**Radio-controlled tracked hybrid mower with snow blade**

**Who needs it and why**
- Councils, orchards and contractors mow banks that are too steep to walk on. The operator stands clear and steers by radio.
- In winter the same machine clears paths, so it earns money all year.

**What it must do**
- Cut 550 mm wide, with the cutting height set by radio over at least 30 to 130 mm.
- Work on slopes of up to 45° in any direction.
- Drive at 4 km/h or more under full load.
- Push snow with a 930 mm blade that reaches the ground and lifts at least 150 mm clear of it.
- Survive driving the blade into a kerb at full push, with a repair the operator can do on site.
- Stop the cutter within 5 s of a stop command.

**Limits**
- Width, blade fitted: 1,050 mm, for garden and cemetery gates.
- Height: 600 mm, to pass under branches.
- Mass ready to mow, blade off: 160 kg, for a light trailer.
- Electrics: 24 V. It must charge from the 24 V, 10 A chargers that customers own.
- Environment: wet grass, dust, stones, rain and road salt.
- Guarding and thrown objects: ISO 5395.

**Business**
- 500 machines a year.
- Works cost: no more than €3,000. Tooling must pay back within two years.
- We assemble, weld and paint in-house. Around us are the usual subcontractors for machinery makers: foundries, plastics and rubber moulders, machine shops, press shops, sheet-metal and tube shops, gear cutters, heat treaters, electronics assemblers and dealers in standard components.

The designer's answer:

## What a 45° bank asks of the tracks

At the 160 kg limit, each track must pull 160 × 9.81 × sin 45° / 2 = 555 N. The track's cords run at 105 mm radius on the sprocket, so that is 58 N m per side, before track drag. At the design mass of 148 kg it is 54 N m, and with the snow blade on, at about 162 kg, 59 N m.

The bank also sets the tracks' length. With the deck raised, the centre of gravity lies by estimate 272 mm above the ground and 320 mm ahead of the rear idlers' axles, so straight uphill the machine tips at atan (320 / 272), or about 50°. Tracks of 32 links, with those axles 108 mm further forward, would let it tip at about 38°, so they have 35.

The other load cases are a full push into a kerb and lifting the deck.

## Fitting 550 mm of cut between the tracks

The width stacks up from the cutter: 550 mm circle, 564 mm deck, 572 mm between the side plates, 580 mm body. Two 150 mm tracks, each 20 mm off the body, make 920 mm. The 930 mm blade clears a path for both.

| Choice | Alternative | Why it loses |
|---|---|---|
| Engine rides on the lifting deck | Engine on the frame, belt to the deck | The belt would have to follow 130 mm of height |
| Two spur stages and a brake per track | Worm gear, about 60% efficient | 1.8 × 36 × 0.6 = 39 N m, too little for the bank |
| Lead-acid batteries, 11.8 kg | Lithium, several kilograms lighter | Costs several times more, and the mass limit doesn't need it |
| Folded and welded plate | Pressed or moulded body | Dearer tools to pay back within two years |

## Track drive

A bought brushed motor gives 750 W at 4,000 rpm, or 1.8 N m. Gears of 12:82 and 14:74 give 36.1:1. At 92% efficiency the sprocket gets 59 N m continuously, no more than the bank asks with the blade on. A 13:81 first stage would give only 54 N m. At the drivers' 50 A limit the motor gives 2.36 N m, and the sprocket 78 N m. A higher limit would bring a steady push too near the load that parts the blade's shear bolt.

At 111 rpm, eleven teeth on a 60 mm pitch give 4.4 km/h. Spur gears run back under load, so each motor has a 4 N m spring-applied brake: 4 × 36.1, or about 144 N m at the sprocket.

The sprocket sits high, so the ground loads go to the idlers and rollers. Allowing 1.5 kN for pull and pretension on one sprocket, 46 mm outside the main bearing, the 25 mm output shaft bends at 69 N m / 1,534 mm³ = 45 N/mm². At its keyed 20 mm end, the brake's limit gives 144 N m / 1,430 mm³ = 101 N/mm² in shear. Fatigue at the keyseat and the key's pressure on the iron hub are still to be worked out.

The end idlers move in slots and are pushed by M10 rods. The wheels roll on the unbroken bands beside the track's drive pockets.

## Lifting deck and engine together

Four 165 mm arms carry the deck as a parallelogram. A 52° swing moves it 165 × sin 52° = 130 mm, for cuts from 20 to 150 mm. A cross shaft ties the two sides, and tie rods drive the rear arms.

Deck, engine and alternator weigh about 40 kg. Two 1,500 N actuators lift them:

| Deck | Needed | Available |
|---|---|---|
| Raised | 40 × 9.81 × 0.165 = 65 N m | 3,000 × 0.0636 = 191 N m |
| Lowered | 40 × 9.81 × 0.102 = 40 N m | 3,000 × 0.0236 = 71 N m |

Facing down a 45° bank, the lowered deck needs 40 × 9.81 × 0.164 = 64 N m. That leaves too little for friction, so stronger actuators or a longer lever must be found. Their screws are self-locking.

## Cutter and alternator

The cutter hangs on the engine's 25 mm crankshaft. Two swinging knives give way to stones. At 3,000 rpm their tips run at 86 m/s. Skirts and rear wall reach 4 mm below the knives. A spring-applied flywheel brake of 6 N m stops them.

A belt on 106 and 75 mm pulleys turns the alternator at 4,240 rpm. At 3,000 rpm the engine gives 11 N m × 314 rad/s = 3.5 kW. The alternator takes about 1.8 kW of it at full output, which leaves 1.7 kW for cutting.

## A blade that gives way at a kerb

The tracks can push 2 × 78 / 0.105 = 1,490 N. With the edge on the ground, the push acts 284 mm below the arm pivots and the actuator 104 mm from them, so the actuator carries up to 4.1 kN. A steady push therefore holds. On impact, a shear bolt with two 3.4 mm necks parts at about 5.6 kN, only 7% below the actuator's 6 kN holding limit. Bar steel varies by more, so the necks must be sized to each batch. The blade can then swing back under the nose, and one new bolt puts it right. Its edge is 423 mm from the pivots, so from the ground the nose must ride up by as much as 423 − 284 = 139 mm.

Two springs roughly balance the blade's weight. The edge travels from 4 mm below ground to 187 mm above it.

## Power and cables

Two 12 V, 20 Ah blocks feed the drives. Both motors at rated load draw 78 A and the alternator gives 54 A, so the batteries supply 24 A: 50 minutes at best. Normal mowing needs less. The knives turn whenever the engine runs. With it off for snow, the batteries last 20 / 78 h, or 15 minutes at best at rated load, so a cutter clutch with its own brake must be added.

Drivers, control board and all fuses but the batteries' own sit on one aluminium plate in the rear box. Leads leave through two grommets in its front wall. Those for the front run forward in clips inside the side plates, and those to the deck have loops for its travel.

## Pieces and processes

At this volume, laser cutting and folding need no dedicated tools. Tabs and slots locate the sills and the snow blade's inner ribs and lugs for welding.

| Pieces | Material | Process | What it asks of the shape |
|---|---|---|---|
| Side plates | S355, 4 mm | laser, fold | reliefs beside the top rail |
| Track beams, sills | S235, 4 mm | laser, fold | 4 mm inner radii |
| Deck, belt guard | S235, 2.5 and 2 mm | laser, fold | open corners at the bends |
| Hood, rear box | DC01, 1.5 mm | laser, fold, roll | straight run-outs on the roll |
| Frame tubes | S355 | sawn | square ends |
| Sprockets, idlers, rollers | ductile iron | sand cast, turned | 3° draft |
| Gear cases, covers | A356 | sand cast, milled | bearing seats reached from the open face |
| Gears, pinion shafts | 16MnCr5 | turned, hobbed, hardened, ground | run-out for the hob |
| Output shafts | 42CrMo4 | turned, ground | stepped seats |
| Pins, pulleys, cutter hub | C45 | turned | round forms |
| Knives | 42CrMo4 | laser, bent, hardened, ground | one bevelled edge |
| Mouldboard; wear strip | S235; S355 | laser, fold, roll; laser, grind | single curvature |
| Debris flaps | natural rubber | die cut | flat |
| Battery cover | ABS | laser, hot bend | one bend |

Engine, alternator, motors, actuators, tracks, bearings, radio and switches are bought.

## Assembly and service

Weld and coat the frame. Bolt in the geared motors, then fit wheels, lift arms and deck. Alternator, engine, belt and cutter follow, then the electrics, tracks, hood and blade.

With the track off, a motor comes off a closed gearbox by three screws. The box roof lifts off after four.

## Against the brief

| Target | Verdict |
|---|---|
| 550 mm cut, 930 mm blade | Met |
| Cut 30–130 mm | Met on the level: 20–150 mm. For 45° banks the lift must be strengthened |
| 45° in any direction | To be tested: straight uphill it stands to about 50° by estimate. With the blade on, about 162 kg needs 59 N m a side, all that the motors give continuously, so track drag then takes them above their rating; how long they bear it must be worked out. The tilt sensor stops it at 35°. Standing and grip in all directions, track drag on grass, the tracks' hold on their sprockets and the engine's oil supply on slopes to be tested before the sensor's limit is raised. Few such engines are released for over 30°, so one released for 45° must be chosen |
| 4 km/h loaded | Met: 4.4 km/h |
| Blade to ground, 150 mm lift | Met: 187 mm |
| Kerb strike | To be tested: bolt designed for 5.6 kN, and the nose must ride up as the blade folds |
| Cutter stop in 5 s | To be tested: 3 s estimated |
| Width 1,050 mm | Met: 932 mm, over the track tensioners' lugs |
| Height 600 mm | Met: 540 mm |
| 160 kg without blade | Not shown yet: about 148 kg leaves 12 kg for leads, fuel, oil and the cutter clutch, to be added up and weighed |
| 24 V, 10 A charging | Not shown: the socket carries 10 A, but sealed 20 Ah blocks usually take about 6 A. Blocks rated for the charger and alternator must be chosen |
| Weather and salt; ISO 5395 | To be tested |
| €3,000 | Not costed, nor is the tooling's payback in two years; both need quotes. Untooled sheet, sand castings, brushed motors and lead-acid batteries serve it |

Trade-offs, all accepted but the second:
- The idlers have only 10 to 12 mm of outward travel left to take up track stretch.
- The long tracks wrap only 60° of each sprocket, less than two tooth pitches, so a slack track can jump and the tension must be kept up. This one stays open: on a bank a jump undoes the brake, so more wrap or a safe least tension must be worked out.
- The deck clears the side plates by 4 mm, so packed grass must be cleaned out.
- The snow blade can't be angled.
- Track speed is open loop, so the operator corrects drift.

design.py (build123d, millimetres) builds the pieces and their assembly, and ends with product, the parts list, where each made piece names the folder of its shop programs. Part 1 of 4:

FILE: design.py
"""Radio-controlled tracked hybrid mower, 550 mm cut, with a 930 mm snow blade. x runs to the rear, y to its right."""
import math
from functools import cache

from build123d import *


LEFT, RIGHT = SIDES = (-1, 1)
UP = (Align.CENTER, Align.CENTER, Align.MIN)
DOWN = (Align.CENTER, Align.CENTER, Align.MAX)
CLEAR = {3: 3.4, 4: 4.5, 5: 5.5, 6: 6.6, 8: 9, 10: 11, 12: 13}  # clearance holes
PITCH = {3: 0.5, 4: 0.7, 5: 0.8, 6: 1, 8: 1.25, 10: 1.5, 12: 1.75}
CLINCH = {5: (6.4, 8.7, 2), 6: (8.7, 11, 4)}  # self-clinching nuts: hole, body, height
PLATE, PANEL, LINK, HEAVY = 4, 1.5, 6, 8  # sheet thicknesses
TAB, TAB_PLAY = 30, 0.3
DRAFT, EDGE = 1.5, 0.5  # on castings; chamfer of turned pieces
PRESS, SEAT_PRESS, JOURNAL_PRESS, DOWEL_PRESS = 0.03, 0.015, 0.005, 0.02  # interference of gears, the wheels' outer rings, inner rings (k5) and dowels
SEAT_SLIP, END_FLOAT = 0.01, 0.3  # in the gearbox the outer rings slide in their seats (H7), and each shaft floats between its shoulders
CORNER_GAP = 0.5  # where two folded walls meet

# Body
BODY_Y = 290  # outer face of a side plate
INNER_Y = BODY_Y - PLATE
NOSE_X, NOSE_LOW, NOSE_HIGH = -389, 265, 414
TOP_Z, SKIRT_Z = 540, 123
ROOF_X, TAIL_X, TAIL_SLOPE = 406, 514, 40
TAIL_Z = TOP_Z - (TAIL_X - ROOF_X) * math.tan(math.radians(TAIL_SLOPE))
WALL_X, FLOOR_Z = 337, 300  # front wall and floor of the rear box
RAIL_X, RAIL_W = (-10, 331), 24
HOOD_R, HOOD_CENTRE, HOOD_END_X, HOOD_PLAY = 800, (44, -259), -17, 0.3
HOOD_Y = INNER_Y - HOOD_PLAY
HOOD_SCREW_IN, HOOD_SCREW_ANGLES, CHEEK_DEPTH = 12, (96.6, 107.3, 118.2), 25
SPRING_TOP, NOSE_SCREW = (-377, 385), (-377, 306)
CHEVRONS = [[(-200, 108), (-163, 102), (-71, 245), (-134, 243)], [(-279, 96), (-242, 94), (-192, 198), (-236, 197)], [(-365, 80), (-326, 83), (-289, 166), (-322, 167)]]
HOOD_SLOTS = [(-189, 35, 110), (-271, 34, 88), (-351, 33, 70)]  # x, length, width
MESH_T, MESH_HOLE, MESH_PITCH, MESH_ARC, MESH_Y = 0.8, 5.5, 8.5, (97.5, 121.6), 256
WINDOWS = [
    [(-358, 344, 12), (-358, 394, 14), (-236, 467, 500), (-106, 497, 7), (-100, 464, 24), (-68, 461, 8), (-68, 357, 5), (-85, 343, 13), (-59, 324, 5), (-64, 316, 4), (-321, 316, 5), (-326, 341, 18)],
    [(-28, 423, 8), (-28, 498, 14), (0, 503, 10), (5, 514, 8), (91, 513, 8), (143, 414, 12), (110, 367, 9), (50, 417, 130)],
    [(-26, 318, 8), (-26, 382, 12), (48, 372, 110), (100, 318, 5)],
    [(308, 508, 7), (186, 508, 10), (174, 488, 14), (190, 452, 10), (298, 398, 14), (322, 415, 12)],
]
TIE_HOLE = (47, 522)  # spare hole for a cable tie
CLIPS, CLIP_BORE, CLIP_T, CLIP_W, CLIP_STUD = [(-48, 450), (150, 462)], 16, 1.5, 12, 17  # cable clips inside the pillars
CLIP_Y = INNER_Y - CLIP_T - CLIP_BORE / 2
FAN_AT, FAN_S, FAN_T, FAN_PITCH = (430, 393), 80, 25, 71.5
FILTER_AT, FILTER_S, FILTER_T, FILTER_PITCH = (426, 394), 96, 8, 82.5
GRILLE_R, GRILLE_SLOTS = (14, 38), 16
SOCKET_AT, SOCKET_PITCH, SOCKET_HOLE = (405, 479), 41, 24
TUBE, TUBE_WALL, NOSE_TUBE, NOSE_TUBE_WALL = 30, 2, 35, 3  # cross tubes
POST_W, POST_D, POST_Z = 25, 20, (272, 396)  # nose post
NOSE_TUBE_AT = (NOSE_X + PANEL + POST_D + NOSE_TUBE / 2, 287)
BEAM_TUBE, BEAM_TUBE_X = (40, 20), (-183, 372)  # under each track beam
CROSS_TUBES = [(WALL_X + TUBE / 2, FLOOR_Z - TUBE / 2), (BEAM_TUBE_X[1] - TUBE / 2, SKIRT_Z + TUBE / 2)]
DRAINS, DRAIN_D = [(480, s * 250) for s in SIDES], 6  # in the box's floor
LAMP_Y, LAMP_Z, LAMP_D, LAMP_DEPTH, LAMP_STEM = 155, 344, 76, 14, 12
NOSE_LEAD = (40, 388)  # grommet of the blade actuator's lead: y, z
SILL_X, SILL_Z, SILL_W, SILL_TABS = (-205, -20), 306, 20, (-180, -40)
NOSE_SLOTS, NOSE_SLOT = [((-357, 292), 90), ((-336, 309), 0)], (18, 3)  # locate the nose tube's welding jig: place and angle

# Running gear
TRACK_Y, TRACK_W, TRACK_LINKS = 385, 150, 35
TRACK_T, TRACK_CARCASS, TRACK_EDGE, TRACK_CORD = 28, 16, 8, 12
HORN_Y, HORN_H, HORN_FIRST_X = 22, 28, -228
POCKET_L, POCKET_W = 36, 15  # narrower than the wheels, which roll on an unbroken band at each side of them
IDLER_X, IDLER_R, ROLLER_R = (-292, 422), 80, 70  # the rear idlers stand far enough back for a 45 degree bank
AXLE_Z, ROLLER_Z = TRACK_T + IDLER_R, TRACK_T + ROLLER_R
RIM_W, RIM_T, RIM_EDGE, WEB_T, HUB_R, HUB_W = 26, 6, 1.5, 5, 26.5, 34
WHEEL_BEARING = (17, 40, 12, 24.4)  # 6203: bore, outside, width, inner ring
CIRCLIP_GROOVE, CIRCLIP_T, WHEEL_LIP = (42.5, 1.85), 1.75, 34  # DIN 472, 40 x 1.75
BEAM_X, BEAM_HALF, BEAM_W, BEAM_Z, BEAM_END_R = 64, 362, 106, 147, 30
BEAM_Y = TRACK_Y + BEAM_W / 2
AXLE_D, AXLE_L, AXLE_SLOT, AXLE_HOLE, AXLE_TAP = 16.98, BEAM_W - 1, (288, 368), 17.4, 22
AXLE_STEPS = [(AXLE_D, -AXLE_L / 2, AXLE_L / 2)]
FORK_PLAY = 0.3  # at each side of a wheel, which goes between welded and coated flanks; the axle's bolts draw them onto the spacers
SPACER_D, SPACER_BORE, SPACER_L = 22, 17.2, BEAM_W / 2 - PLATE - WHEEL_BEARING[2] - FORK_PLAY
SPACER_FLANGE = (32, 4)  # bridges the axle's slot
SPACER_STEPS = [(SPACER_D, 0, SPACER_L - SPACER_FLANGE[1]), (SPACER_FLANGE[0], SPACER_L - SPACER_FLANGE[1], SPACER_L)]
WHEEL_SLOT_W, ROLLER_SLOT, IDLER_NOTCH = 36, 138, 240
LUG_X, LUG_W, LUG_OUT, ROD_OUT, ROD_L = 255, 34, 28, 14, 110
YOKE_W, YOKE_LEG = 32, 24
GUSSET_X = (-165, 111)
SPROCKET, SPROCKET_TEETH, SPROCKET_R = (205, 272), 11, 93
SPROCKET_W, SPROCKET_RIM, SPROCKET_HUB_R, SPROCKET_HUB, SPROCKET_WEB = 22, 15, 30, (-22, 12), 8
SPOKE_W, SPOKE_ANGLE, TOOTH_W, SPROCKET_BORE, SPROCKET_WASHER = 24, 45, POCKET_W - 3, 20, (26, 6)
WHEELS = [(IDLER_X[0], AXLE_Z), (IDLER_X[1], AXLE_Z), (BEAM_X, ROLLER_Z)]

# Track gearbox, about the sprocket's axis
MOTOR_UP, MOTOR_D, MOTOR_L, MOTOR_SCREW_R, MOTOR_SPIGOT, BRAKE_D, BRAKE_L = 69, 98, 108, 44, 26, 87, 36
MOTOR_EAR_AT, MOTOR_EAR_T, MOTOR_EAR_TAP = (57, -10), 9, 8.5  # radius and angle of the screw that goes in from the motor's side
MOTOR_TEETH, FIRST_TEETH, FIRST_MODULE, PINION_TEETH, OUTPUT_TEETH, OUTPUT_MODULE = 12, 82, 1, 14, 74, 1.25
SHIFT, BACKLASH = 0.3, 0.06  # the pinions' profiles are shifted out against undercut, and the gears' in by as much
FIRST_C, OUTPUT_C = FIRST_MODULE * (MOTOR_TEETH + FIRST_TEETH) / 2, OUTPUT_MODULE * (PINION_TEETH + OUTPUT_TEETH) / 2
LAY_ANGLE = 90 - math.degrees(math.acos((OUTPUT_C**2 + MOTOR_UP**2 - FIRST_C**2) / (2 * OUTPUT_C * MOTOR_UP)))
CASE_BACK, CASE_FLOOR, CASE_FLANGE_AT, CASE_FACE, LID_SEAT, LID_TOP = -32, -18, 1, 8, 13, 15
CAST_FILLET, CAST_BLEND = 3, 10
COVER_ROOM, COVER_TOP, LAY_BOSS_TOP, SNOUT_TOP = 30, 35, 44, 65
CASE_BODY, CASE_ROOM, CASE_FLANGE = (28, 55, 50), (22, 45, 21), (69, 62, 56)  # radii about output, pinion shaft and motor
LID_R, COVER_BULGE, COVER_CAVITY, SNOUT_R, LAY_BOSS_R = (69, 57, 29), (56, 23), (50.5, 17.5), 30, 18
COVER_SCREW_R, CASE_EARS, EAR_R = (62, 50), [(-78, -16), (78, -16), (-64, 49), (107, 27)], 12
LAY_BEARING, TAIL_BEARING, MAIN_BEARING, SEAL = (10, 26, 8, 15.1), (15, 32, 9, 20.4), (25, 47, 12, 32), (25, 40, 7)  # 6000, 6002, 6005
MAIN_BEARING_AT, SPOT_FACE, DOWEL, DOWEL_SLIP, DOWEL_DEPTH, COVER_TAP = 43, 10, (5, 12), 5.03, 9, 10
FIRST_GEAR, FIRST_HUB, FIRST_BORE = (-16, -4), (24, 0), 13  # teeth from, to; hub diameter, end
OUTPUT_GEAR, OUTPUT_HUB, OUTPUT_BORE = (10, 26), (38, 2), 25.5
PINION, OUTPUT_TAP = (8, 28), 21
SPROCKET_AT = TRACK_Y - BODY_Y
FIRST_KEY, OUTPUT_KEY, SPROCKET_KEY, CUTTER_KEY = (5, 5, 14, 3, 2.3), (8, 7, 20, 4, 3.3), (6, 6, 28, 3.5, 2.8), (8, 7, 40, 4, 3.3)  # DIN 6885: b, h, l, shaft, hub
FIRST_KEY_AT, OUTPUT_KEY_AT, SPROCKET_KEY_AT = -8, 14, 89.5

# Deck lift
FRONT_PIVOT, REAR_PIVOT = (-268, 294), (-38, 258)  # rear cranks
CRANK_PIN, CRANK_TOP, ARM_L, LIFT_SWING = (10, 63), (-39, 91), 165, 52
CRANK_Y, CRANK_CHEEK_Y, CRANK_HUB_Y = 251, 281, (245, 284.5)
CRANK_HUB_D, CRANK_BUSH, CROSS_SHAFT = 28, (16, 18, 12, 24), (22, 3)
HANGER_BUSH, HANGER_Y, HANGER_PIN_L = (10, 12, 7, 18), 255.5, 10
HANGER_EYE_R = (13, 10)  # front and rear; the rear ones rise under the right gear case
PIVOT_PIN_L, PIVOT_PLAY, PIVOT_TAP = 42.5, 0.06, 20
PIVOT_FLATS = 19  # on the pin's head, for the spanner that holds it while its bolt is turned
PIVOT_STEPS = [(CRANK_BUSH[3], -PIVOT_PIN_L - 4, -PIVOT_PIN_L), (CRANK_BUSH[0] - PIVOT_PLAY, -PIVOT_PIN_L, 0)]
ACTUATOR_PIN, ACTUATOR_Y, ACTUATOR_IN, ACTUATOR_STROKE, EYE_W = (-70, 343), 266, 142, 50, 20
SILL_LUG_Y, SILL_LUG_R, LUG_WEB_X, PIN_HOLE = 250, 10, -52, 8.2
ROD_END_L, ROD_END_W, TIE_THREAD = 36, 12, 24
TIE_WASHER_T, FRONT_LINK_L = 6.5, 55  # thick washers keep the rod ends clear of the actuators
REAR_LINK_L = 35  # a rear crank is a single plate, so its screw clamps the rod end's ball and the washer against it
TIE_Y = CRANK_Y - LINK / 2 - TIE_WASHER_T - ROD_END_W / 2
TIE_L = math.dist(FRONT_PIVOT, REAR_PIVOT)
TIE_ROD_L = round(TIE_L - 2 * ROD_END_L + 26)

# Deck, engine and cutter
DECK_X, DECK_Y, DECK_Z, DECK_T, DECK_SKIRT, DECK_LIP = (-322, 326), 282, 236, 2.5, 90, 38
SKIRT_HOLE = (-308, 220)  # spare hole in each skirt
FLAP_Z, FLAP_T, FLAP_BOLT_Z, FLAP_BOLTS, FLAP_PITCH, FLAP_W = (132, 228), 4, 214, 11, 50, 550
STRIP_H, STRIP_T, FLAP_CORNER = 26, 2, 4
ENGINE_X, ENGINE_PCD, ENGINE_BOSS, CRANK_D = 35, 203, 60, 25
SHROUD_R, ENGINE_BRAKE_ANGLE, ENGINE_BRAKE_R, ENGINE_BRAKE_Z = 100, 35, 136, (150, 228)
CRANK_SHOULDER, CRANK_END, CUTTER_KEY_Z = 222, 175, 198
BELT_Z, BELT_C, BELT_W, BELT_H, BELT_RISE = 214, 138, 8.5, 8, 2  # XPZ 562: datum width, height, and height over the datum line
ENGINE_PULLEY, ALTERNATOR_PULLEY, PULLEY_W, GROOVE_DEPTH = (106, 38), (75, 34), 16, 11  # datum diameter and groove angle, ISO 4183 SPZ
ALTERNATOR_X, ALTERNATOR_D, ALTERNATOR_H, ALTERNATOR_EAR, ALTERNATOR_BAR, ALTERNATOR_SHAFT = ENGINE_X + BELT_C, 104, 116, 78, 24, 15
BELT_SLOT = (-13, 25)  # the alternator's travel: to put the belt on, and to take it up
JACK_X, JACK_Z, JACK_W, JACK_L = ALTERNATOR_X + BELT_SLOT[0] - ALTERNATOR_BAR / 2 - 4, 12, 20, 55
GUARD_X, GUARD_Y, GUARD_FLANGE, GUARD_Z, GUARD_T, GUARD_SCREW_Y = (-27, 245), 62, 22, 192, 2, 40
CUT_D, CUT_Z, KNIFE_PIVOT, KNIFE_W, KNIFE_BEVEL, KNIFE_LAND, KNIFE_CRANK = 550, 150, 170, 50, 30, 0.4, 30
CARRIER_Z, CARRIER_W, CUTTER_HUB_D, CUTTER_BOLT_R, CUTTER_TAP = 166, 60, 70, 25, 17
KNIFE_BUSH, KNIFE_BUSH_BORE = (17, 4.5), 10.2

# Batteries and electrics
BATTERY, BATTERY_POST, TERMINAL_H, TERMINAL_TAP = (77, 181, 167), (-24, 75.5), 4, 10  # 12 V 20 Ah block, M5 terminals
FUSE_PITCH, FUSE_BLADE, FUSE_SLOT, LUG_PALM = BATTERY[1] - 2 * BATTERY_POST[1], 0.8, 7.5, 2  # MIDI fuse: holes 30 apart
TRAY_X, TRAY_Y, TRAY_Z, TRAY_T = (253, WALL_X), 202, 244, 2  # tray and rods take blocks that are 2 over size
BATTERY_X, BATTERY_TOP = sum(TRAY_X) / 2, TRAY_Z + TRAY_T + BATTERY[2]
BATTERY_ROD_Y, BATTERY_ROD_L, STRAP_W, STRAP_T, LID_T, NUT_6, WASHER_6 = BATTERY[1] + 6.5, 205, 16, 3, 2, 5.2, 1.6
LID_Z = BATTERY_TOP + STRAP_T + 2 * NUT_6 + WASHER_6
GROMMET_Y, GROMMET_Z, GROMMET_HOLE, GROMMET_BORE = 260, 484, 40, 32
WALL_SCREW, COVER_SCREW_Y, COVER_SCREW_Z = (0, 523), (-250, 0, 250), 435
ROOF_LIP, EAVE_LIP, COVER_X, COVER_FLANGE = 28, 22, TAIL_X - PANEL, 20  # each sheet laps over the one below it
LEDGE_W, TAPE_W, TAPE_T, TAPE_ROOM = 16, 15, 3, 2  # the roof squeezes the tape by a third
CONTROLLER_Y, CONTROLLER_Z, CONTROLLER_T = (-232, 236), (331, 505), 5
CONTROLLER_SCREWS = [(222, 466), (-30, 466), (222, 372), (-220, 345)]
BOARD_T, BOARD_CORNER, STANDOFF_L, BOARD_HOLE_IN = 1.6, 3, 10, 5
DRIVER_SIZE, DRIVERS = (126, 80), [(0, 375), (140, 375)]
CONTROL_SIZE, CONTROL = (200, 76), (100, 461)
DRIVER_PLUGS, POLE_PITCH, POLE_H = {"supply": (-53, 0), "motor": (53, 9), "signal": (20, 33)}, 16, 6
HEAT_PAD, HEAT_PAD_AT = (64, 36, 5.5), (2, -10)  # under each driver's transistors, squeezed against the plate
CONTROL_PLUGS = {**{name: (x, 31) for name, x in (("left actuator", -81), ("left lamp", -68), ("left brake", -57), ("pilot lamp", -45), ("receiver", -33), ("blade actuator", 17), ("engine", 33),
                                                  ("fan", 47), ("right brake", 59), ("right lamp", 70), ("right actuator", 82))},
                 **{name: (x, -31) for name, x in (("supply", -80), ("socket", -64), ("contactor", -51), ("left driver", -35), ("panel", 20), ("right driver", 50))}}
BREAKER, MINUS_BLOCK, CONTACTOR, RECEIVER = (-175, 460), (-100, 460), (-175, 372), (-58, 460)
ALTERNATOR_FUSE, CONTROL_FUSE, DRIVER_FUSES = (-218, 460), (-133, 460), [(-115, 372), (-85, 372)]
BREAKER_SIZE, MINUS_BLOCK_SIZE, CONTACTOR_SIZE, RECEIVER_SIZE = (50, 44, 36, 62), (50, 26, 22, 62), (52, 40, 58, 64), (44, 26, 14, 56)  # length, width, height, pitch of the feet
FUSE_SIZE, UNIT_FOOT = (50, 20, 24, 62), 5.5  # a MIDI fuse's holder; thickness of all those feet
STOP_AT, LIGHT_SWITCH_AT, METER_AT, BUTTON_Y, BUTTON_Z, PILOT_AT = (50, 404), (125, 404), (195, 404), (50, 125, 195), 356, (-45, 54)
KEY_AT, AERIAL_AT = (-25, BUTTON_Z), (-120, 390)  # the steel box would screen the receiver

# Snow blade
BLADE_W, BLADE_TOP_W, BLADE_T, BLADE_R, BLADE_CENTRE = 930, 764, 2.5, 320, (-912, 330)
BLADE_ARC, BLADE_FOOT, BLADE_CREST, BLADE_FLANGE, BLADE_CORNER_Z = (-38, 7), 36, 29, 21, 300
WEAR_W, WEAR_T, WEAR_BEVEL, WEAR_LAND = 50, 5, 40, 1
ARM_PIVOT, ARM_Y, ARM_BUSH, ARM_BOLTS = (-315, 284), 296, (18, 10.5, 30, 1.7), [(-573, 203), (-612, 166)]
WELD_NUT, WELD_NUT_COLLAR, WELD_NUT_HOLE = (19, 10), (14.8, 1.4), 15  # DIN 929 M12: flats and height; its collar sits in the side plate
ARM_BUSH_STEPS, ARM_BUSH_BORE = [(ARM_BUSH[2], 0, ARM_BUSH[3]), (ARM_BUSH[0], ARM_BUSH[3], ARM_BUSH[1])], 12.2
RIB_Y, END_RIB_Y, END_RIB_DEPTH, RIB_TAB_ANGLE = ARM_Y - (HEAVY + LINK) / 2, 378, 20, -22
LUG_TAB_ANGLE, BLADE_TUBE = 1, (-574, 303)
NOSE_PIN, BLADE_PIN, FORK_Y, NOSE_BOLT = (-406, 356), (-562, 346), 13, 27
FORK_W, SHEAR_SHANK, SHEAR_NECK = 2 * FORK_Y + PLATE, 7.96, (3.4, 1)  # the two necks part at 5.6 kN, before the actuator's nut does
SHEAR_PLANES, SHEAR_HEAD, SHEAR_RELIEF = (PLATE, FORK_W - PLATE - SHEAR_NECK[1]), (13, 5.5), (4.6, 2)
SHEAR_STEPS = [(6, -11, 0), (SHEAR_SHANK, 0, FORK_W)]
BLADE_SWING, BLADE_ON_FLOOR = (-16, 13.8), -15.1  # the edge goes from 4 under the floor, to scrape it, to 187 above it
SPRING_FOOT, SPRING_Y, SPRING_D, SPRING_WIRE, SPRING_FREE, ANCHOR_L = (-598, 126), 311, 20, 2.5, 210, 25  # 1.1 N/mm: the pair carries the blade's weight
HOOK_BEYOND = (8 + SPRING_WIRE) / 2  # from an anchor's axis to the wire of its hook
SPRING_FITTED = math.dist(SPRING_TOP, SPRING_FOOT) + 2 * HOOK_BEYOND
TRANSMITTER_AT = (-350, 980)


# Helpers
def polar(r, angle, about=(0, 0)):
    return (about[0] + r * math.cos(math.radians(angle)), about[1] + r * math.sin(math.radians(angle)))


def bearing_of(a, b):
    return math.degrees(math.atan2(b[1] - a[1], b[0] - a[0]))


def shifted(a, b):
    return (a[0] + b[0], a[1] + b[1])


def profile(*corners):
    """A closed outline through corners (x, y) or (x, y, radius)."""
    points, arcs = [Vector(c[:2]) for c in corners], []
    for a, b, c, corner in zip(points[-1:] + points, points, points[1:] + points[:1], corners):
        r, u, v = (corner[2] if len(corner) > 2 else 0), (a - b).normalized(), (c - b).normalized()
        half = math.radians(u.get_angle(v)) / 2
        arcs.append((b + u * r / math.tan(half), b + (u + v).normalized() * r * (1 / math.sin(half) - 1), b + v * r / math.tan(half)) if r else (b,))
    with BuildSketch() as sketch:
        with BuildLine():
            for arc, following in zip(arcs, arcs[1:] + arcs[:1]):
                if len(arc) == 3:
                    ThreePointArc(*arc)
                if (following[0] - arc[-1]).length > 1e-6:
                    Line(arc[-1], following[0])
        make_face()
    return sketch.sketch


def folded(t, *corners):
    """The section of a sheet that lies left of the line through corners; a corner's third number is its inner radius."""
    points = [Vector(c[:2]) for c in corners]
    ways = [(b - a).normalized() for a, b in zip(points, points[1:])]
    near, far = [], []
    for p, corner, u, v in zip(points, corners, ways[:1] + ways, ways + ways[-1:]):
        q = p + Vector(-u.Y - v.Y, u.X + v.X) * t / (1 + u.dot(v))
        radii = (0, 0) if len(corner) < 3 else (corner[2] + t, corner[2]) if u.cross(v).Z > 0 else (corner[2], corner[2] + t)
        near.append((p.X, p.Y, radii[0]))
        far.append((q.X, q.Y, radii[1]))
    return profile(*near, *far[::-1])


def tangents(circles):
    """The outer tangents from each circle (centre, radius) to the next, anticlockwise: start, end and outward angle."""
    runs = []
    for (a, ra), (b, rb) in zip(circles, circles[1:] + circles[:1]):
        out = bearing_of(a, b) - math.degrees(math.acos((ra - rb) / math.dist(a, b)))
        runs.append((polar(ra, out, a), polar(rb, out, b), out))
    return runs


def wrapped(*circles):
    """The outline of a band drawn tight round circles (centre, radius), given anticlockwise."""
    runs = tangents(list(circles))
    with BuildSketch() as sketch:
        with BuildLine():
            for (start, end, out), following, (centre, r) in zip(runs, runs[1:] + runs[:1], circles[1:] + circles[:1]):
                Line(start, end)
                ThreePointArc(end, polar(r, out + (following[2] - out) % 360 / 2, centre), following[0])
        make_face()
    return sketch.sketch


def turned(*corners):
    """A solid of revolution about z through corners (radius, z)."""
    with BuildPart() as part:
        with BuildSketch(Plane.XZ):
            add(profile(*corners))
        revolve(axis=Axis.Z)
    return part.part


def sleeve(outer, inner, z0, z1, edge=0.0):
    """A ring about z with chamfered edges."""
    a, b = inner / 2, outer / 2
    if not edge:
        return turned((a, z0), (b, z0), (b, z1), (a, z1))
    return turned((a + edge, z0), (b - edge, z0), (b, z0 + edge), (b, z1 - edge), (b - edge, z1), (a + edge, z1), (a, z1 - edge), (a, z0 + edge))


def tap_hole(d, depth):
    """A blind tapped hole down from z = 0, with the tap drill's run-on and point."""
    core, deep = (d - PITCH[d]) / 2, depth + 3 * PITCH[d]
    return turned((0, 0), (d / 2, 0), (d / 2, -depth), (core, -depth), (core, -deep), (0, -deep - core * math.tan(math.radians(20))))


def tip_diameter(module, teeth, shift):
    return module * (teeth + 2 + 2 * shift)


def gear_outline(module, teeth, shift):
    """Involute teeth of 20 degrees, the first on +x."""
    pitch = module * teeth / 2
    base, root, tip = pitch * math.cos(math.radians(20)), pitch - (1.25 - shift) * module, tip_diameter(module, teeth, shift) / 2
    involute = lambda r: math.degrees(math.tan(a := math.acos(min(base / r, 1))) - a)
    half = lambda r: 90 / teeth + math.degrees((shift * module * math.tan(math.radians(20)) - BACKLASH / 2) / pitch) + involute(pitch) - involute(r)
    flank = [max(base, root), (max(base, root) + tip) / 2, tip]
    with BuildLine() as tooth:
        for way in (-1, 1):
            ThreePointArc(*[polar(r, way * half(r)) for r in flank])
            if base > root:
                Line(polar(root, way * half(root)), polar(base, way * half(base)))
        Line(polar(tip, -half(tip)), polar(tip, half(tip)))
        Line(polar(root, half(root)), polar(root, 360 / teeth - half(root)))
    with BuildSketch() as sketch:
        make_face([edge.rotate(Axis.Z, 360 * k / teeth) for k in range(teeth) for edge in tooth.edges()])
    return sketch.sketch


def keyseat(key, d, at):
    """The room of a key in the +x side of a shaft along z."""
    with BuildPart() as room:
        with BuildSketch(Plane(origin=(d / 2 - key[3], 0, at), x_dir=(0, 0, 1), z_dir=(1, 0, 0))):
            SlotOverall(key[2], key[0])
        extrude(amount=key[1])
    return room.part


def keyway(key, d):
    """The room of a key in the +x side of a hub's bore."""
    with BuildPart() as room:
        Box(d / 2 + key[4], key[0], 500, align=(Align.MIN, Align.CENTER, Align.CENTER))
    return room.part


def pan(xs, half, t, ends, sides, flange=0):
    """A sheet on z = 0 between xs and to +-half, with its ends and sides folded up so high; the ends may have a flange folded outward."""
    rims = [[(x + way * flange, high - t), (x, high - t, t)] if flange else [(x, high)] for way, x, high in zip(SIDES, xs, ends)]
    with BuildPart() as part:
        with BuildSketch(Plane.XZ):
            add(folded(t, *rims[0], (xs[0], 0, t), (xs[1], 0, t), *rims[1][::-1]))
        extrude(amount=half - 3 * t, both=True)
        with BuildSketch(Plane.YZ.offset(sum(xs) / 2)):
            add(folded(t, (-half, sides), (-half, 0, t), (half, 0, t), (half, sides)))
        extrude(amount=(xs[1] - xs[0]) / 2 - 3 * t, both=True)
        for way, x, high in zip(SIDES, xs, ends):  # the walls close the corners above the reliefs
            with Locations((sum(xs) / 2, way * (half - t / 2), 3 * t)):
                Box(xs[1] - xs[0], t, sides - 3 * t, align=UP)
            with Locations((x - way * t / 2, 0, 3 * t)):
                Box(t, 2 * (half - t - CORNER_GAP), high - (6 if flange else 3) * t, align=UP)
    return part.part


def on_side(s, x, y, z):
    """The place of a piece that is built for the left side and turned round for the right."""
    return Pos(x, s * y, z) * Rot(0, 0, 0 if s == LEFT else 180)


def outward(s, at, y):
    return on_side(s, at[0], y, at[1]) * Rot(90, 0, 0)


def inward(s, at, y):
    return on_side(s, at[0], y, at[1]) * Rot(-90, 0, 0)


def rearward(x, at):
    return Location(Plane(origin=(x, *at), x_dir=(0, 1, 0), z_dir=(1, 0, 0)))


def forward(x, at):
    return Location(Plane(origin=(x, *at), x_dir=(0, -1, 0), z_dir=(-1, 0, 0)))


def aimed(a, b, y):
    """At a, with x toward b and z on the upper side."""
    way = Vector(b[0] - a[0], 0, b[1] - a[1]).normalized()
    return Location(Plane(origin=(a[0], y, a[1]), x_dir=way, z_dir=Vector(-way.Z, 0, way.X) * math.copysign(1, way.X)))


def square(pitch, at=(0, 0)):
    return [(at[0] + i * pitch / 2, at[1] + j * pitch / 2) for i in SIDES for j in SIDES]


def board_holes(size, at=(0, 0)):
    return [(at[0] + i * (size[0] / 2 - BOARD_HOLE_IN), at[1] + j * (size[1] / 2 - BOARD_HOLE_IN)) for i in (-1, 0, 1) for j in SIDES]


FLIP = Rot(180, 0, 0)

# Places worked out from the sizes
LAY_AXIS, MOTOR_AXIS = polar(OUTPUT_C, LAY_ANGLE), (0, MOTOR_UP)
GEAR_AXES = [(0, 0), LAY_AXIS, MOTOR_AXIS]
COVER_SCREWS = [*(polar(COVER_SCREW_R[0], a) for a in (160, 235, 310)), *(polar(COVER_SCREW_R[1], a, LAY_AXIS) for a in (-10, 65))]
COVER_DOWELS = [polar(COVER_SCREW_R[0], 210), polar(COVER_SCREW_R[1], 28, LAY_AXIS)]
MOTOR_SCREWS, MOTOR_SCREW_SEAT = [polar(MOTOR_SCREW_R, a, MOTOR_AXIS) for a in (90, 180)], CASE_FACE - 5.5
MOTOR_EAR = polar(*MOTOR_EAR_AT, MOTOR_AXIS)  # all three screws lie outside the gears' room, so a motor comes off a shut gearbox
HOOD_SCREWS = [*(polar(HOOD_R - HOOD_SCREW_IN, a, HOOD_CENTRE) for a in HOOD_SCREW_ANGLES), NOSE_SCREW]
HOOD_FRONT, HOOD_REAR = (math.degrees(math.acos((x - HOOD_CENTRE[0]) / HOOD_R)) for x in (NOSE_X, HOOD_END_X))
FRONT_PIN, REAR_PIN = shifted(FRONT_PIVOT, CRANK_PIN), shifted(REAR_PIVOT, CRANK_PIN)
HANGERS = [shifted(pivot, (ARM_L, 0)) for pivot in (FRONT_PIVOT, REAR_PIVOT)]
ENGINE_BOLTS = [polar(ENGINE_PCD / 2, a, (ENGINE_X, 0)) for a in (75, 285, 180)]
GUARD_SCREWS = [(x + way * (GUARD_FLANGE - 9), s * GUARD_SCREW_Y) for way, x in zip(SIDES, GUARD_X) for s in SIDES]
FLAP_BOLT_Y = [(k - (FLAP_BOLTS - 1) / 2) * FLAP_PITCH for k in range(FLAP_BOLTS)]
SLOPE = Plane(origin=(ROOF_X, 0, TOP_Z), x_dir=(0, 1, 0), z_dir=(math.sin(math.radians(TAIL_SLOPE)), 0, math.cos(math.radians(TAIL_SLOPE))))
LEDGE_KNEE = (ROOF_X - (PANEL + TAPE_ROOM) * math.tan(math.radians(TAIL_SLOPE / 2)), TOP_Z - PANEL - TAPE_ROOM)
COVER_HEAD = (COVER_X, LEDGE_KNEE[1] - (COVER_X - LEDGE_KNEE[0]) * math.tan(math.radians(TAIL_SLOPE)))
LEDGE_END = polar(COVER_FLANGE, 180 - TAIL_SLOPE, COVER_HEAD)
CONTROLLER_X = WALL_X + PANEL
BOARD_X = CONTROLLER_X + STANDOFF_L
STANDOFFS = [*(p for at in DRIVERS for p in board_holes(DRIVER_SIZE, at)), *board_holes(CONTROL_SIZE, CONTROL)]
UNITS = [(BREAKER, BREAKER_SIZE, 90), (MINUS_BLOCK, MINUS_BLOCK_SIZE, 90), (CONTACTOR, CONTACTOR_SIZE, 0), (RECEIVER, RECEIVER_SIZE, 90),
         *((at, FUSE_SIZE, 90) for at in (ALTERNATOR_FUSE, CONTROL_FUSE, *DRIVER_FUSES))]
UNIT_SCREWS = [polar(k * size[3] / 2, angle, at) for at, size, angle in UNITS for k in SIDES]


def track_wheels(offset=0):
    return [(WHEELS[0], IDLER_R + offset), (WHEELS[1], IDLER_R + offset), (SPROCKET, SPROCKET_R + offset)]


def track_stations(phase):
    """Each link's place on the track's inner face, as (point, outward angle); phase 0 is a pair of horns."""
    circles = track_wheels()
    runs, legs = tangents(circles), []
    for (start, end, out), following, (centre, r) in zip(runs, runs[1:] + runs[:1], circles[1:] + circles[:1]):
        legs.append((math.dist(start, end), start, 0, out))
        legs.append((math.radians((following[2] - out) % 360) * (r + TRACK_CORD), centre, r, out))
    loop, stations = sum(leg[0] for leg in legs), []
    for k in range(TRACK_LINKS):
        s = (HORN_FIRST_X - IDLER_X[0] + (k + phase) * loop / TRACK_LINKS) % loop
        for length, origin, r, out in legs:
            if s <= length:
                angle = out + math.degrees(s / (r + TRACK_CORD)) if r else out
                stations.append((polar(r, angle, origin) if r else polar(s, out + 90, origin), angle))
                break
            s -= length
    return stations


def meshing(angle, toward, teeth, other):
    """The angle of a gear that meshes with one which is turned by angle and sees it at toward."""
    return toward + 180 + 180 / other - (angle - toward) * teeth / other


TOOTH_ANGLE = next(angle for point, angle in track_stations(0.5) if abs(math.dist(point, SPROCKET) - SPROCKET_R) < 1e-6)
OUTPUT_TURN = {LEFT: TOOTH_ANGLE, RIGHT: 180 - TOOTH_ANGLE}
LAY_TURN = {s: meshing(OUTPUT_TURN[s], LAY_ANGLE, OUTPUT_TEETH, PINION_TEETH) for s in SIDES}
MOTOR_TURN = {s: meshing(LAY_TURN[s], bearing_of(LAY_AXIS, MOTOR_AXIS), FIRST_TEETH, MOTOR_TEETH) for s in SIDES}


def in_gearbox(s, at):
    """A point of the gearbox as x and z on the side plate."""
    return (SPROCKET[0] - s * at[0], SPROCKET[1] + at[1])


# Frame
def side_plate(s):
    """A side plate with its outer face on y = 0 and its top rail folded inward."""
    hood_front, hood_rear = polar(HOOD_R, HOOD_FRONT, HOOD_CENTRE), polar(HOOD_R, HOOD_REAR, HOOD_CENTRE)
    crown = polar(HOOD_R / math.cos(math.radians(HOOD_FRONT - HOOD_REAR) / 2), (HOOD_FRONT + HOOD_REAR) / 2, HOOD_CENTRE)
    rail_low, relief = TOP_Z - 2 * PLATE, PLATE
    grille, pitch = (FILTER_AT, FILTER_PITCH) if s == LEFT else (FAN_AT, FAN_PITCH)
    with BuildPart() as plate:
        with BuildSketch(Plane.XZ):
            add(profile(
                (NOSE_X, NOSE_LOW, 14), (-205, 257, 42), (BEAM_TUBE_X[0], 205, 60), (BEAM_TUBE_X[0], SKIRT_Z), (382, SKIRT_Z, 6), (382, 218, 10), (TAIL_X, FLOOR_Z - 2, 6), (TAIL_X, TAIL_Z, 3), (ROOF_X, TOP_Z, 3),
                (RAIL_X[1] + relief, TOP_Z), (RAIL_X[1] + relief, rail_low - relief, relief / 2), (RAIL_X[1], rail_low - relief, relief / 2), (RAIL_X[1], rail_low),
                (RAIL_X[0], rail_low), (RAIL_X[0], rail_low - relief, relief / 2), (RAIL_X[0] - relief, rail_low - relief, relief / 2), (RAIL_X[0] - relief, hood_rear[1]),
                hood_rear, (*crown, HOOD_R), hood_front))
            for window in WINDOWS:
                add(profile(*window), mode=Mode.SUBTRACT)
            for axis, r in zip(GEAR_AXES, CASE_BODY):  # the geared motor goes in from outside
                with Locations(in_gearbox(s, axis)):
                    Circle(r + 4, mode=Mode.SUBTRACT)
            for k in range(GRILLE_SLOTS):
                angle = 360 * k / GRILLE_SLOTS
                add(wrapped((polar(GRILLE_R[0] + 6, angle, grille), 2), (polar(GRILLE_R[1] - 4, angle, grille), 4)), mode=Mode.SUBTRACT)
            holes = [(CLEAR[6], [*HOOD_SCREWS, TIE_HOLE]), (6.2, [SPRING_TOP]), (CLEAR[8], [in_gearbox(s, ear) for ear in CASE_EARS]), (CLEAR[10], [FRONT_PIVOT, REAR_PIVOT]),
                     (WELD_NUT_HOLE, [ARM_PIVOT]), (PIN_HOLE, [ACTUATOR_PIN]), (CLEAR[4], [*square(pitch, grille), grille])]
            if s == LEFT:
                holes += [(SOCKET_HOLE, [SOCKET_AT]), (CLEAR[4], [shifted(SOCKET_AT, (k * SOCKET_PITCH / 2, 0)) for k in SIDES])]
            for d, places in holes:
                with Locations(*places):
                    Circle(d / 2, mode=Mode.SUBTRACT)
            with Locations(*[(x, SILL_Z - PLATE / 2) for x in SILL_TABS]):
                Rectangle(TAB + TAB_PLAY, PLATE + TAB_PLAY, mode=Mode.SUBTRACT)
            for at, angle in NOSE_SLOTS:
                with Locations(at):
                    SlotOverall(*NOSE_SLOT, rotation=angle, mode=Mode.SUBTRACT)
        extrude(amount=-PLATE)
        with BuildSketch(Plane.YZ.offset(RAIL_X[0])):
            add(folded(PLATE, (RAIL_W, TOP_Z), (0, TOP_Z, PLATE), (0, rail_low)))
        extrude(amount=RAIL_X[1] - RAIL_X[0])
        if s == RIGHT:
            mirror(about=Plane.XZ, mode=Mode.REPLACE)
    return plate.part


def make_left_side_plate():
    return side_plate(LEFT)


def make_right_side_plate():
    return side_plate(RIGHT)


def hollow_section(plane, width, height, wall, length):
    with BuildPart() as tube:
        with BuildSketch(plane):
            RectangleRounded(width, height, 2 * wall)
            RectangleRounded(width - 2 * wall, height - 2 * wall, wall, mode=Mode.SUBTRACT)
        extrude(amount=length / 2, both=True)
    return tube.part


def make_cross_tube():
    return hollow_section(Plane.XZ, TUBE, TUBE, TUBE_WALL, 2 * INNER_Y)


def make_nose_tube():
    return hollow_section(Plane.XZ, NOSE_TUBE, NOSE_TUBE, NOSE_TUBE_WALL, 2 * INNER_Y)


def make_beam_tube():
    """Leads the twist of a track beam back to the low cross tube."""
    return hollow_section(Plane.YZ, *BEAM_TUBE, TUBE_WALL, BEAM_TUBE_X[1] - BEAM_TUBE_X[0])


def make_nose_post():
    """Takes the pull of the blade's actuator behind the nose; tapped M6."""
    with BuildPart() as post:
        Box(POST_D, POST_W, POST_Z[1] - POST_Z[0], align=UP)
        with Locations(*[rearward(POST_D / 2, (0, NOSE_PIN[1] + k * NOSE_BOLT - POST_Z[0])) for k in SIDES]):
            Hole(3)
    return post.part


def sill(s):
    """The ledge under the front window; its lug carries the deck actuator's rear pin. y = 0 is the side plate's inner face."""
    lug_y, foot, r = INNER_Y - SILL_LUG_Y, (LUG_WEB_X + PLATE / 2 - SILL_LUG_R, SILL_Z + 14), SILL_LUG_R
    with BuildPart() as part:
        with Locations((SILL_X[0], 0, SILL_Z)):
            Box(SILL_X[1] - SILL_X[0], SILL_W, PLATE, align=(Align.MIN, Align.MIN, Align.MAX))
        with Locations(*[(tab, 0, SILL_Z) for tab in SILL_TABS]):
            Box(TAB, PLATE, PLATE, align=(Align.CENTER, Align.MAX, Align.MAX))
        with BuildSketch(Plane.YZ.offset(foot[0])):
            add(folded(PLATE, (SILL_W, SILL_Z - PLATE), (lug_y, SILL_Z - PLATE, PLATE), (lug_y, foot[1])))
        extrude(amount=r, both=True)
        with BuildSketch(Plane.XZ.offset(-lug_y)):  # it leans forward, clear of the actuator's gear case
            add(wrapped((ACTUATOR_PIN, r), (foot, r), ((foot[0] + r - 2, ACTUATOR_PIN[1] + r - 2), 2)))
            with Locations(foot):
                Rectangle(2 * r, 2 * r, align=(Align.CENTER, Align.MAX), mode=Mode.SUBTRACT)
            with Locations(ACTUATOR_PIN):
                Circle(PIN_HOLE / 2, mode=Mode.SUBTRACT)
        extrude(amount=PLATE)
        if s == RIGHT:
            mirror(about=Plane.XZ, mode=Mode.REPLACE)
    return part.part


def make_left_sill():
    return sill(LEFT)


def make_right_sill():
    return sill(RIGHT)


def make_lug_web():
    """Closes the corner between a sill's lug and the side plate"""
    reach, high = INNER_Y - SILL_LUG_Y - PLATE, ACTUATOR_PIN[1] + SILL_LUG_R - 2 - SILL_Z
    with BuildPart() as web:
        with BuildSketch(Plane.YZ):
            add(profile((0, 0), (reach - PLATE, 0), (reach, PLATE), (reach, high), (0, high)))
        extrude(amount=PLATE / 2, both=True)
    return web.part


def beam_flank(top):
    """A flank of the track beam, with round ends, two axle slots and the roller's hole."""
    with BuildSketch() as flank:
        with Locations((0, AXLE_Z)):
            SlotCenterToCenter(2 * BEAM_HALF, 2 * BEAM_END_R)
            Rectangle(2 * BEAM_HALF, top - AXLE_Z, align=(Align.CENTER, Align.MIN))
        with Locations(*[(k * sum(AXLE_SLOT) / 2, AXLE_Z) for k in SIDES]):
            SlotCenterToCenter(AXLE_SLOT[1] - AXLE_SLOT[0], AXLE_HOLE, mode=Mode.SUBTRACT)
        with Locations((0, ROLLER_Z)):
            Circle(AXLE_HOLE / 2, mode=Mode.SUBTRACT)
    return flank.sketch


def make_track_beam():
    """Top and outer flank, about the track's middle plane."""
    with BuildPart() as beam:
        with BuildSketch(Plane.YZ):
            add(folded(PLATE, (TRACK_Y - BODY_Y, BEAM_Z), (-BEAM_W / 2, BEAM_Z, PLATE), (-BEAM_W / 2, BEAM_Z - 2 * PLATE)))
        extrude(amount=BEAM_HALF, both=True)
        with BuildSketch(Plane.XZ.offset(BEAM_W / 2)):
            add(beam_flank(BEAM_Z - 2 * PLATE))
        extrude(amount=-PLATE)
        with BuildSketch(Plane.XY.offset(BEAM_Z)):
            SlotOverall(ROLLER_SLOT, WHEEL_SLOT_W)
            with Locations(*[(k * BEAM_HALF, 0) for k in SIDES]):
                SlotOverall(2 * (BEAM_HALF - IDLER_NOTCH), WHEEL_SLOT_W)
        extrude(amount=-PLATE, mode=Mode.SUBTRACT)
    return beam.part


def make_beam_cheek():
    with BuildPart() as cheek:
        with BuildSketch(Plane.XZ):
            add(beam_flank(BEAM_Z - PLATE))
        extrude(amount=PLATE / 2, both=True)
    return cheek.part


def make_tensioner_lug():
    with BuildPart() as lug:
        with BuildSketch(Plane.YZ):
            add(profile((0, -LUG_W / 2 - 4), (0, LUG_W / 2 + 4), (-LUG_OUT, LUG_W / 2 - 4, 6), (-LUG_OUT, 4 - LUG_W / 2, 6)))
            with Locations((-ROD_OUT, 0)):
                Circle(CLEAR[10] / 2, mode=Mode.SUBTRACT)
        extrude(amount=LINK / 2, both=True)
    return lug.part


def gusset(*corners):
    """Stands on the beam against the side plate; corners count out from the plate and up from the beam."""
    with BuildPart() as part:
        with BuildSketch(Plane.YZ):
            add(profile((-5, 0), (0, 5), *[(-c[0], *c[1:]) for c in corners]))
        extrude(amount=PLATE / 2, both=True)
    return part.part


def make_front_gusset():
    return gusset((0, 156), (9, 156, 4), (12, 36, 15), (62, 12, 5), (62, 0))


def make_rear_gusset():
    return gusset((0, 112), (14, 112, 5), (55, 8, 5), (55, 0))


def make_box_tray():
    """Front wall, floor and rear lip of the electrical box."""
    lip_x = COVER_X - PANEL
    with BuildPart() as tray:
        with BuildSketch(Plane.XZ):
            add(folded(PANEL, (WALL_X, TOP_Z - 4), (WALL_X, FLOOR_Z, 2), (lip_x, FLOOR_Z, 2), (lip_x, FLOOR_Z + 28)))
        extrude(amount=INNER_Y, both=True)
        with BuildSketch(Plane.YZ.offset(WALL_X)):
            for d, places in ((GROMMET_HOLE, [(s * GROMMET_Y, GROMMET_Z) for s in SIDES]), (CLEAR[5], CONTROLLER_SCREWS), (CLINCH[5][0], [WALL_SCREW])):
                with Locations(*places):
                    Circle(d / 2)
        extrude(amount=PANEL, mode=Mode.SUBTRACT)
        with Locations(*[(*at, FLOOR_Z + PANEL) for at in DRAINS]):
            Hole(DRAIN_D / 2, PANEL)
    return tray.part


def make_box_roof():
    """The box's lid, in one piece from the lip over the front wall to the drip edge over the rear cover. It lifts off upward."""
    with BuildPart() as roof:
        with BuildSketch(Plane.XZ):
            add(folded(PANEL, (TAIL_X, TAIL_Z - EAVE_LIP), (TAIL_X, TAIL_Z, 2), (ROOF_X, TOP_Z, 2), (WALL_X - PANEL, TOP_Z, 2), (WALL_X - PANEL, TOP_Z - ROOF_LIP)))
        extrude(amount=HOOD_Y, both=True)
        with Locations(rearward(WALL_X, WALL_SCREW), *[rearward(TAIL_X, (y, COVER_SCREW_Z)) for y in COVER_SCREW_Y]):
            Hole(CLEAR[5] / 2, PANEL)
        with Locations(SLOPE.location * Pos(PILOT_AT[0], -PILOT_AT[1])):
            Hole(22.3 / 2, PANEL)
    return roof.part


def make_roof_ledge():
    """Welded inside each side plate, to carry the roof's seal"""
    with BuildPart() as ledge:
        with BuildSketch(Plane.XZ):
            add(folded(PANEL, LEDGE_END, (*LEDGE_KNEE, 2), (CONTROLLER_X, LEDGE_KNEE[1])))
        extrude(amount=LEDGE_W / 2, both=True)
    return ledge.part


def make_rear_cover():
    """Welded in, so that the controls and their leads stay put when the box is opened."""
    with BuildPart() as cover:
        with BuildSketch(Plane.XZ):
            add(folded(PANEL, (COVER_X, FLOOR_Z + 4), (*COVER_HEAD, 2), LEDGE_END))
        extrude(amount=INNER_Y, both=True)
        with BuildSketch(Plane.YZ.offset(COVER_X)):
            for d, places in ((CLINCH[5][0], [(y, COVER_SCREW_Z) for y in COVER_SCREW_Y]), (22.3, [STOP_AT, KEY_AT, *((y, BUTTON_Z) for y in BUTTON_Y)]), (LAMP_STEM + 0.5, [AERIAL_AT])):
                with Locations(*places):
                    Circle(d / 2)
            with Locations(LIGHT_SWITCH_AT):
                Rectangle(12.9, 19.2)
            with Locations(METER_AT):
                Rectangle(45.5, 26.5)
        extrude(amount=-PANEL, mode=Mode.SUBTRACT)
    return cover.part


def make_battery_tray():
    with BuildPart() as tray:
        add(pan(TRAY_X, TRAY_Y, TRAY_T, (28, FLOOR_Z - TRAY_Z - 6), 40))
        with Locations(*[(BATTERY_X, s * BATTERY_ROD_Y, TRAY_T) for s in SIDES]):
            Hole(CLINCH[6][0] / 2)
    return tray.part


def make_battery_strap():
    with BuildPart() as strap:
        with BuildSketch():
            SlotCenterToCenter(2 * BATTERY_ROD_Y, STRAP_W, rotation=90)
            with Locations(*[(0, s * BATTERY_ROD_Y) for s in SIDES]):
                Circle(CLEAR[6] / 2, mode=Mode.SUBTRACT)
        extrude(amount=STRAP_T)
    return strap.part


def make_battery_cover():
    """Of plastic, so that nothing can short the posts under it."""
    with BuildPart() as cover:
        with BuildSketch(Plane.XZ):
            add(folded(LID_T, (WALL_X - 5, LID_T), (TRAY_X[0] - LID_T, LID_T, 2 * LID_T), (TRAY_X[0] - LID_T, -24)))
        extrude(amount=TRAY_Y - 4, both=True)
        with Locations(*[(BATTERY_X, s * BATTERY_ROD_Y, LID_T) for s in SIDES]):
            Hole(CLEAR[6] / 2)
    return cover.part


def make_controller_plate():
    """Lies in its own xy plane, which is the product's yz."""
    with BuildPart() as plate:
        with BuildSketch():
            with Locations((sum(CONTROLLER_Y) / 2, sum(CONTROLLER_Z) / 2)):
                RectangleRounded(CONTROLLER_Y[1] - CONTROLLER_Y[0], CONTROLLER_Z[1] - CONTROLLER_Z[0], 6)
            for d, places in ((CLINCH[5][0], CONTROLLER_SCREWS), (4.2, STANDOFFS), (4, UNIT_SCREWS)):
                with Locations(*places):
                    Circle(d / 2, mode=Mode.SUBTRACT)
        extrude(amount=CONTROLLER_T)
    return plate.part


def board(size):
    with BuildPart() as part:
        with BuildSketch():
            RectangleRounded(*size, BOARD_CORNER)
            with Locations(*board_holes(size)):
                Circle(1.6, mode=Mode.SUBTRACT)
        extrude(amount=BOARD_T)
    return part.part


def make_driver_board():
    return board(DRIVER_SIZE)


def make_control_board():
    return board(CONTROL_SIZE)


# Hood
def hood_cutouts():
    """Each cut-out's corners as (angle on the hood, y)."""
    plans = [[(x, s * y) for x, y in chevron] for chevron in CHEVRONS for s in SIDES]
    plans += [[(x + i * length / 2, j * width / 2) for i, j in ((-1, -1), (1, -1), (1, 1), (-1, 1))] for x, length, width in HOOD_SLOTS]
    return [[(math.degrees(math.acos((x - HOOD_CENTRE[0]) / HOOD_R)), y) for x, y in plan] for plan in plans]


def on_hood(angle, y=0, r=HOOD_R):
    """The plane that touches the hood there, with x to the rear."""
    x, z = polar(r, angle, HOOD_CENTRE)
    return Plane(origin=(x, y, z), x_dir=(math.sin(math.radians(angle)), 0, -math.cos(math.radians(angle))), z_dir=(math.cos(math.radians(angle)), 0, math.sin(math.radians(angle))))


def hood_line(r, rear, front, flat):
    """The corners of a line rolled to r between two angles, with a straight run-out at each end."""
    crown = polar(r / math.cos(math.radians(front - rear) / 2), (front + rear) / 2, HOOD_CENTRE)
    return polar(flat, rear - 90, polar(r, rear, HOOD_CENTRE)), crown, polar(flat, front + 90, polar(r, front, HOOD_CENTRE))

def make_hood():
    run_out = 8
    trim = math.degrees(run_out / HOOD_R)
    rear, crown, front = hood_line(HOOD_R, HOOD_REAR + trim, HOOD_FRONT - trim, run_out)
    with BuildPart() as hood:
        with BuildSketch(Plane.XZ):
            add(folded(PANEL, rear, (*crown, HOOD_R - PANEL), (*front, 2), (front[0], NOSE_LOW + 4)))
        extrude(amount=HOOD_Y, both=True)
        for k, corners in enumerate(hood_cutouts()):
            middle = (min(a for a, _ in corners) + max(a for a, _ in corners)) / 2
            with BuildSketch(on_hood(middle)):
                add(profile(*[(HOOD_R * math.sin(math.radians(middle - a)), y, 2 if k < 2 * len(CHEVRONS) else 6) for a, y in corners]))
            extrude(amount=10, both=True, mode=Mode.SUBTRACT)
        with BuildSketch(Plane.YZ.offset(NOSE_X)):
            for d, places in ((LAMP_STEM + 0.5, [(s * LAMP_Y, LAMP_Z) for s in SIDES]), (CLEAR[6], [(0, NOSE_PIN[1] + k * NOSE_BOLT) for k in SIDES]), (12, [NOSE_LEAD])):
                with Locations(*places):
                    Circle(d / 2)
        extrude(amount=2 * PANEL, both=True, mode=Mode.SUBTRACT)
    return hood.part


def mesh_holes():
    """The holes of a triangular grid that fall within the hood's cut-outs, as (angle, y)."""
    step, holes = math.degrees(MESH_PITCH * math.sqrt(3) / 2 / HOOD_R), []
    for corners in hood_cutouts():
        edges = list(zip(corners, corners[1:] + corners[:1]))
        for row in range(int(HOOD_REAR / step), int(HOOD_FRONT / step)):
            for column in range(-40, 41):
                a, y = row * step, (column + row % 2 / 2) * MESH_PITCH
                if len({(q[0] - p[0]) * (y - p[1]) > (q[1] - p[1]) * (a - p[0]) for p, q in edges}) == 1:
                    holes.append((a, y))
    return holes


def make_hood_mesh():
    r = HOOD_R - PANEL
    with BuildPart() as mesh:
        with BuildSketch(Plane.XZ):
            start, crown, end = hood_line(r, *MESH_ARC, 0)
            add(folded(MESH_T, start, (*crown, r - MESH_T), end))
        extrude(amount=MESH_Y, both=True)
        with Locations(*[on_hood(a, y, r).location for a, y in mesh_holes()]):
            Cylinder(MESH_HOLE / 2, 4 * MESH_T, mode=Mode.SUBTRACT)
    return mesh.part


def make_hood_cheek():
    """Welded inside each edge of the hood, and tapped for the screws through the side plates."""
    r, x = HOOD_R - PANEL, NOSE_X + PANEL
    rear, crown, front = hood_line(r, HOOD_REAR + 0.5, HOOD_FRONT - 0.8, 0)
    inner_rear, inner_crown, inner_front = hood_line(HOOD_R - CHEEK_DEPTH, HOOD_REAR + 0.5, HOOD_FRONT - 1.6, 0)
    with BuildPart() as cheek:
        with BuildSketch(Plane.XZ):
            add(profile(rear, (*crown, r), front, (x, NOSE_HIGH - 9), (x, NOSE_SCREW[1] - 12), (x + 20, NOSE_SCREW[1] - 12, 6), (x + 20, inner_front[1] - 6), inner_front, (*inner_crown, HOOD_R - CHEEK_DEPTH), inner_rear))
            with Locations(*HOOD_SCREWS, SPRING_TOP):
                Circle(3, mode=Mode.SUBTRACT)
        extrude(amount=LINK / 2, both=True)
    return cheek.part


# Running gear
def wheel_blank(r, stock=0):
    """The casting of an idler or roller, with stock on its tread and on the faces of its hub."""
    lean = math.tan(math.radians(2 * DRAFT))
    upper = [(r + stock * (1 - lean * RIM_W / 4), RIM_W / 2, RIM_EDGE), (r - RIM_T, RIM_W / 2, RIM_EDGE), (r - RIM_T - 1, WEB_T / 2, 4), (HUB_R + 1, WEB_T / 2, 6), (HUB_R, HUB_W / 2 + stock), (0, HUB_W / 2 + stock)]
    return turned(*[(c[0], -c[1], *c[2:]) for c in upper[::-1]], *([(r + stock, 0)] if stock else []), *upper)


def wheel(r):
    """Both bearings lie between a lip and a circlip"""
    seat, width = (WHEEL_BEARING[1] - SEAT_PRESS) / 2, WHEEL_BEARING[2]
    with BuildPart() as part:
        add(wheel_blank(r))
        add(turned((0, -HUB_W / 2), (WHEEL_LIP / 2, -HUB_W / 2), (WHEEL_LIP / 2, -width), (seat, -width), (seat, HUB_W / 2 - EDGE), (seat + EDGE, HUB_W / 2), (0, HUB_W / 2)), mode=Mode.SUBTRACT)
        with Locations((0, 0, width)):
            Cylinder(CIRCLIP_GROOVE[0] / 2, CIRCLIP_GROOVE[1], align=UP, mode=Mode.SUBTRACT)
    return part.part


def make_idler():
    return wheel(IDLER_R)


def make_middle_roller():
    return wheel(ROLLER_R)


def make_wheel_axle():
    with BuildPart() as axle:
        add(stepped(*AXLE_STEPS))
        with Locations(Pos(0, 0, AXLE_L / 2), FLIP * Pos(0, 0, AXLE_L / 2)):
            add(tap_hole(10, AXLE_TAP), mode=Mode.SUBTRACT)
    return axle.part


def make_wheel_spacer():
    with BuildPart() as spacer:
        add(stepped(*SPACER_STEPS))
        add(turned((0, 0), *bore_corners(SPACER_BORE, 0, SPACER_L), (0, SPACER_L)), mode=Mode.SUBTRACT)
    return spacer.part


def make_tensioner_yoke():
    """Lies on z = 0 under the axle bolt; the rod is welded to its leg at +x."""
    with BuildPart() as yoke:
        with BuildSketch(Plane.XZ):
            add(folded(PLATE, (-YOKE_W / 2, 0), (YOKE_LEG + PLATE, 0, PLATE), (YOKE_LEG + PLATE, ROD_OUT + 12)))
        extrude(amount=YOKE_W / 2, both=True)
        fillet(yoke.edges().filter_by(Axis.Z).group_by(Axis.X)[0], 6)
        Hole(CLEAR[10] / 2, 2 * PLATE)
    return yoke.part


def sprocket_blank(stock=0):
    """The casting, parted on z = 0, with stock on the faces of its hub."""
    inner, tip = SPROCKET_R - SPROCKET_RIM, SPROCKET_R + TRACK_CORD
    face, middle = SPROCKET_W / 2, SPROCKET_R - SPROCKET_RIM / 2
    rim = [(SPROCKET_R - 0.5, face, 2), (middle + 2.5, face), (middle + 1, face - 1.5), (middle - 1, face - 1.5), (middle - 2.5, face), (inner + 1, face, 2)]  # a groove runs round each face
    half = lambda hub: [*rim, (inner - 1, SPROCKET_WEB / 2, 3), (SPROCKET_HUB_R + 1, SPROCKET_WEB / 2, 3), (SPROCKET_HUB_R, hub + stock), (0, hub + stock)]
    with BuildPart() as blank:
        add(turned(*[(c[0], -c[1], *c[2:]) for c in half(-SPROCKET_HUB[0])[::-1]], (SPROCKET_R, 0), *half(SPROCKET_HUB[1])))
        with BuildSketch() as windows:
            Circle(inner - 5)
            Circle(SPROCKET_HUB_R + 5, mode=Mode.SUBTRACT)
            for angle in (0, 90):
                Rectangle(2 * tip, SPOKE_W, rotation=SPOKE_ANGLE - TOOTH_ANGLE + angle, mode=Mode.SUBTRACT)
            fillet(windows.vertices(), 8)
        extrude(amount=face, both=True, taper=-2 * DRAFT, mode=Mode.SUBTRACT)
        rib = [(8, SPROCKET_WEB / 2), (4.2, SPROCKET_WEB / 2, 2.5), (3.4, SPROCKET_WEB, 1.5), (-3.4, SPROCKET_WEB, 1.5), (-4.2, SPROCKET_WEB / 2, 2.5), (-8, SPROCKET_WEB / 2)]
        with BuildSketch(*[Plane.YZ.rotated((0, 0, SPOKE_ANGLE - TOOTH_ANGLE + angle)) for angle in (0, 90)]):  # a rib along each spoke
            add(profile(*rib, *[(-c[0], -c[1], *c[2:]) for c in rib]))
        extrude(amount=inner + 4, both=True)
        with BuildSketch():
            with PolarLocations(0, SPROCKET_TEETH):
                add(profile((SPROCKET_R - 5, -15), (tip, -7, 3), (tip, 7, 3), (SPROCKET_R - 5, 15)))
        extrude(amount=TOOTH_W / 2, both=True, taper=2 * DRAFT)
    return blank.part


def make_sprocket():
    with BuildPart() as sprocket:
        add(sprocket_blank())
        add(turned((0, SPROCKET_HUB[0]), *bore_corners(SPROCKET_BORE, *SPROCKET_HUB), (0, SPROCKET_HUB[1])), mode=Mode.SUBTRACT)
        add(keyway(SPROCKET_KEY, SPROCKET_BORE), mode=Mode.SUBTRACT)
    return sprocket.part


def make_sprocket_washer():
    with BuildPart() as washer:
        Cylinder(SPROCKET_WASHER[0] / 2, SPROCKET_WASHER[1], align=UP)
        Hole(CLEAR[8] / 2)
    return washer.part


# Track gearbox
def lobed(circles, z0, z1):
    """A boss or pocket on blended circles (centre, radius) at z0, which narrows toward z1."""
    with BuildPart() as body:
        with BuildSketch(Plane.XY.offset(z0)):
            for at, r in circles:
                with Locations(at):
                    Circle(r + CAST_BLEND)
            offset(amount=-CAST_BLEND)
        extrude(amount=z1 - z0, taper=DRAFT)
    return body.part


def level(part, z):
    """A body's flat faces at that height."""
    return part.faces().filter_by(Axis.Z).filter_by_position(Axis.Z, z - 0.01, z + 0.01)


def gear_room(radii, face, floor):
    """The cored room in the case or its cover."""
    with BuildPart() as room:
        add(lobed(list(zip(GEAR_AXES, radii)), face, floor))
        fillet(level(room, floor)[0].edges(), CAST_FILLET)
    return room.part
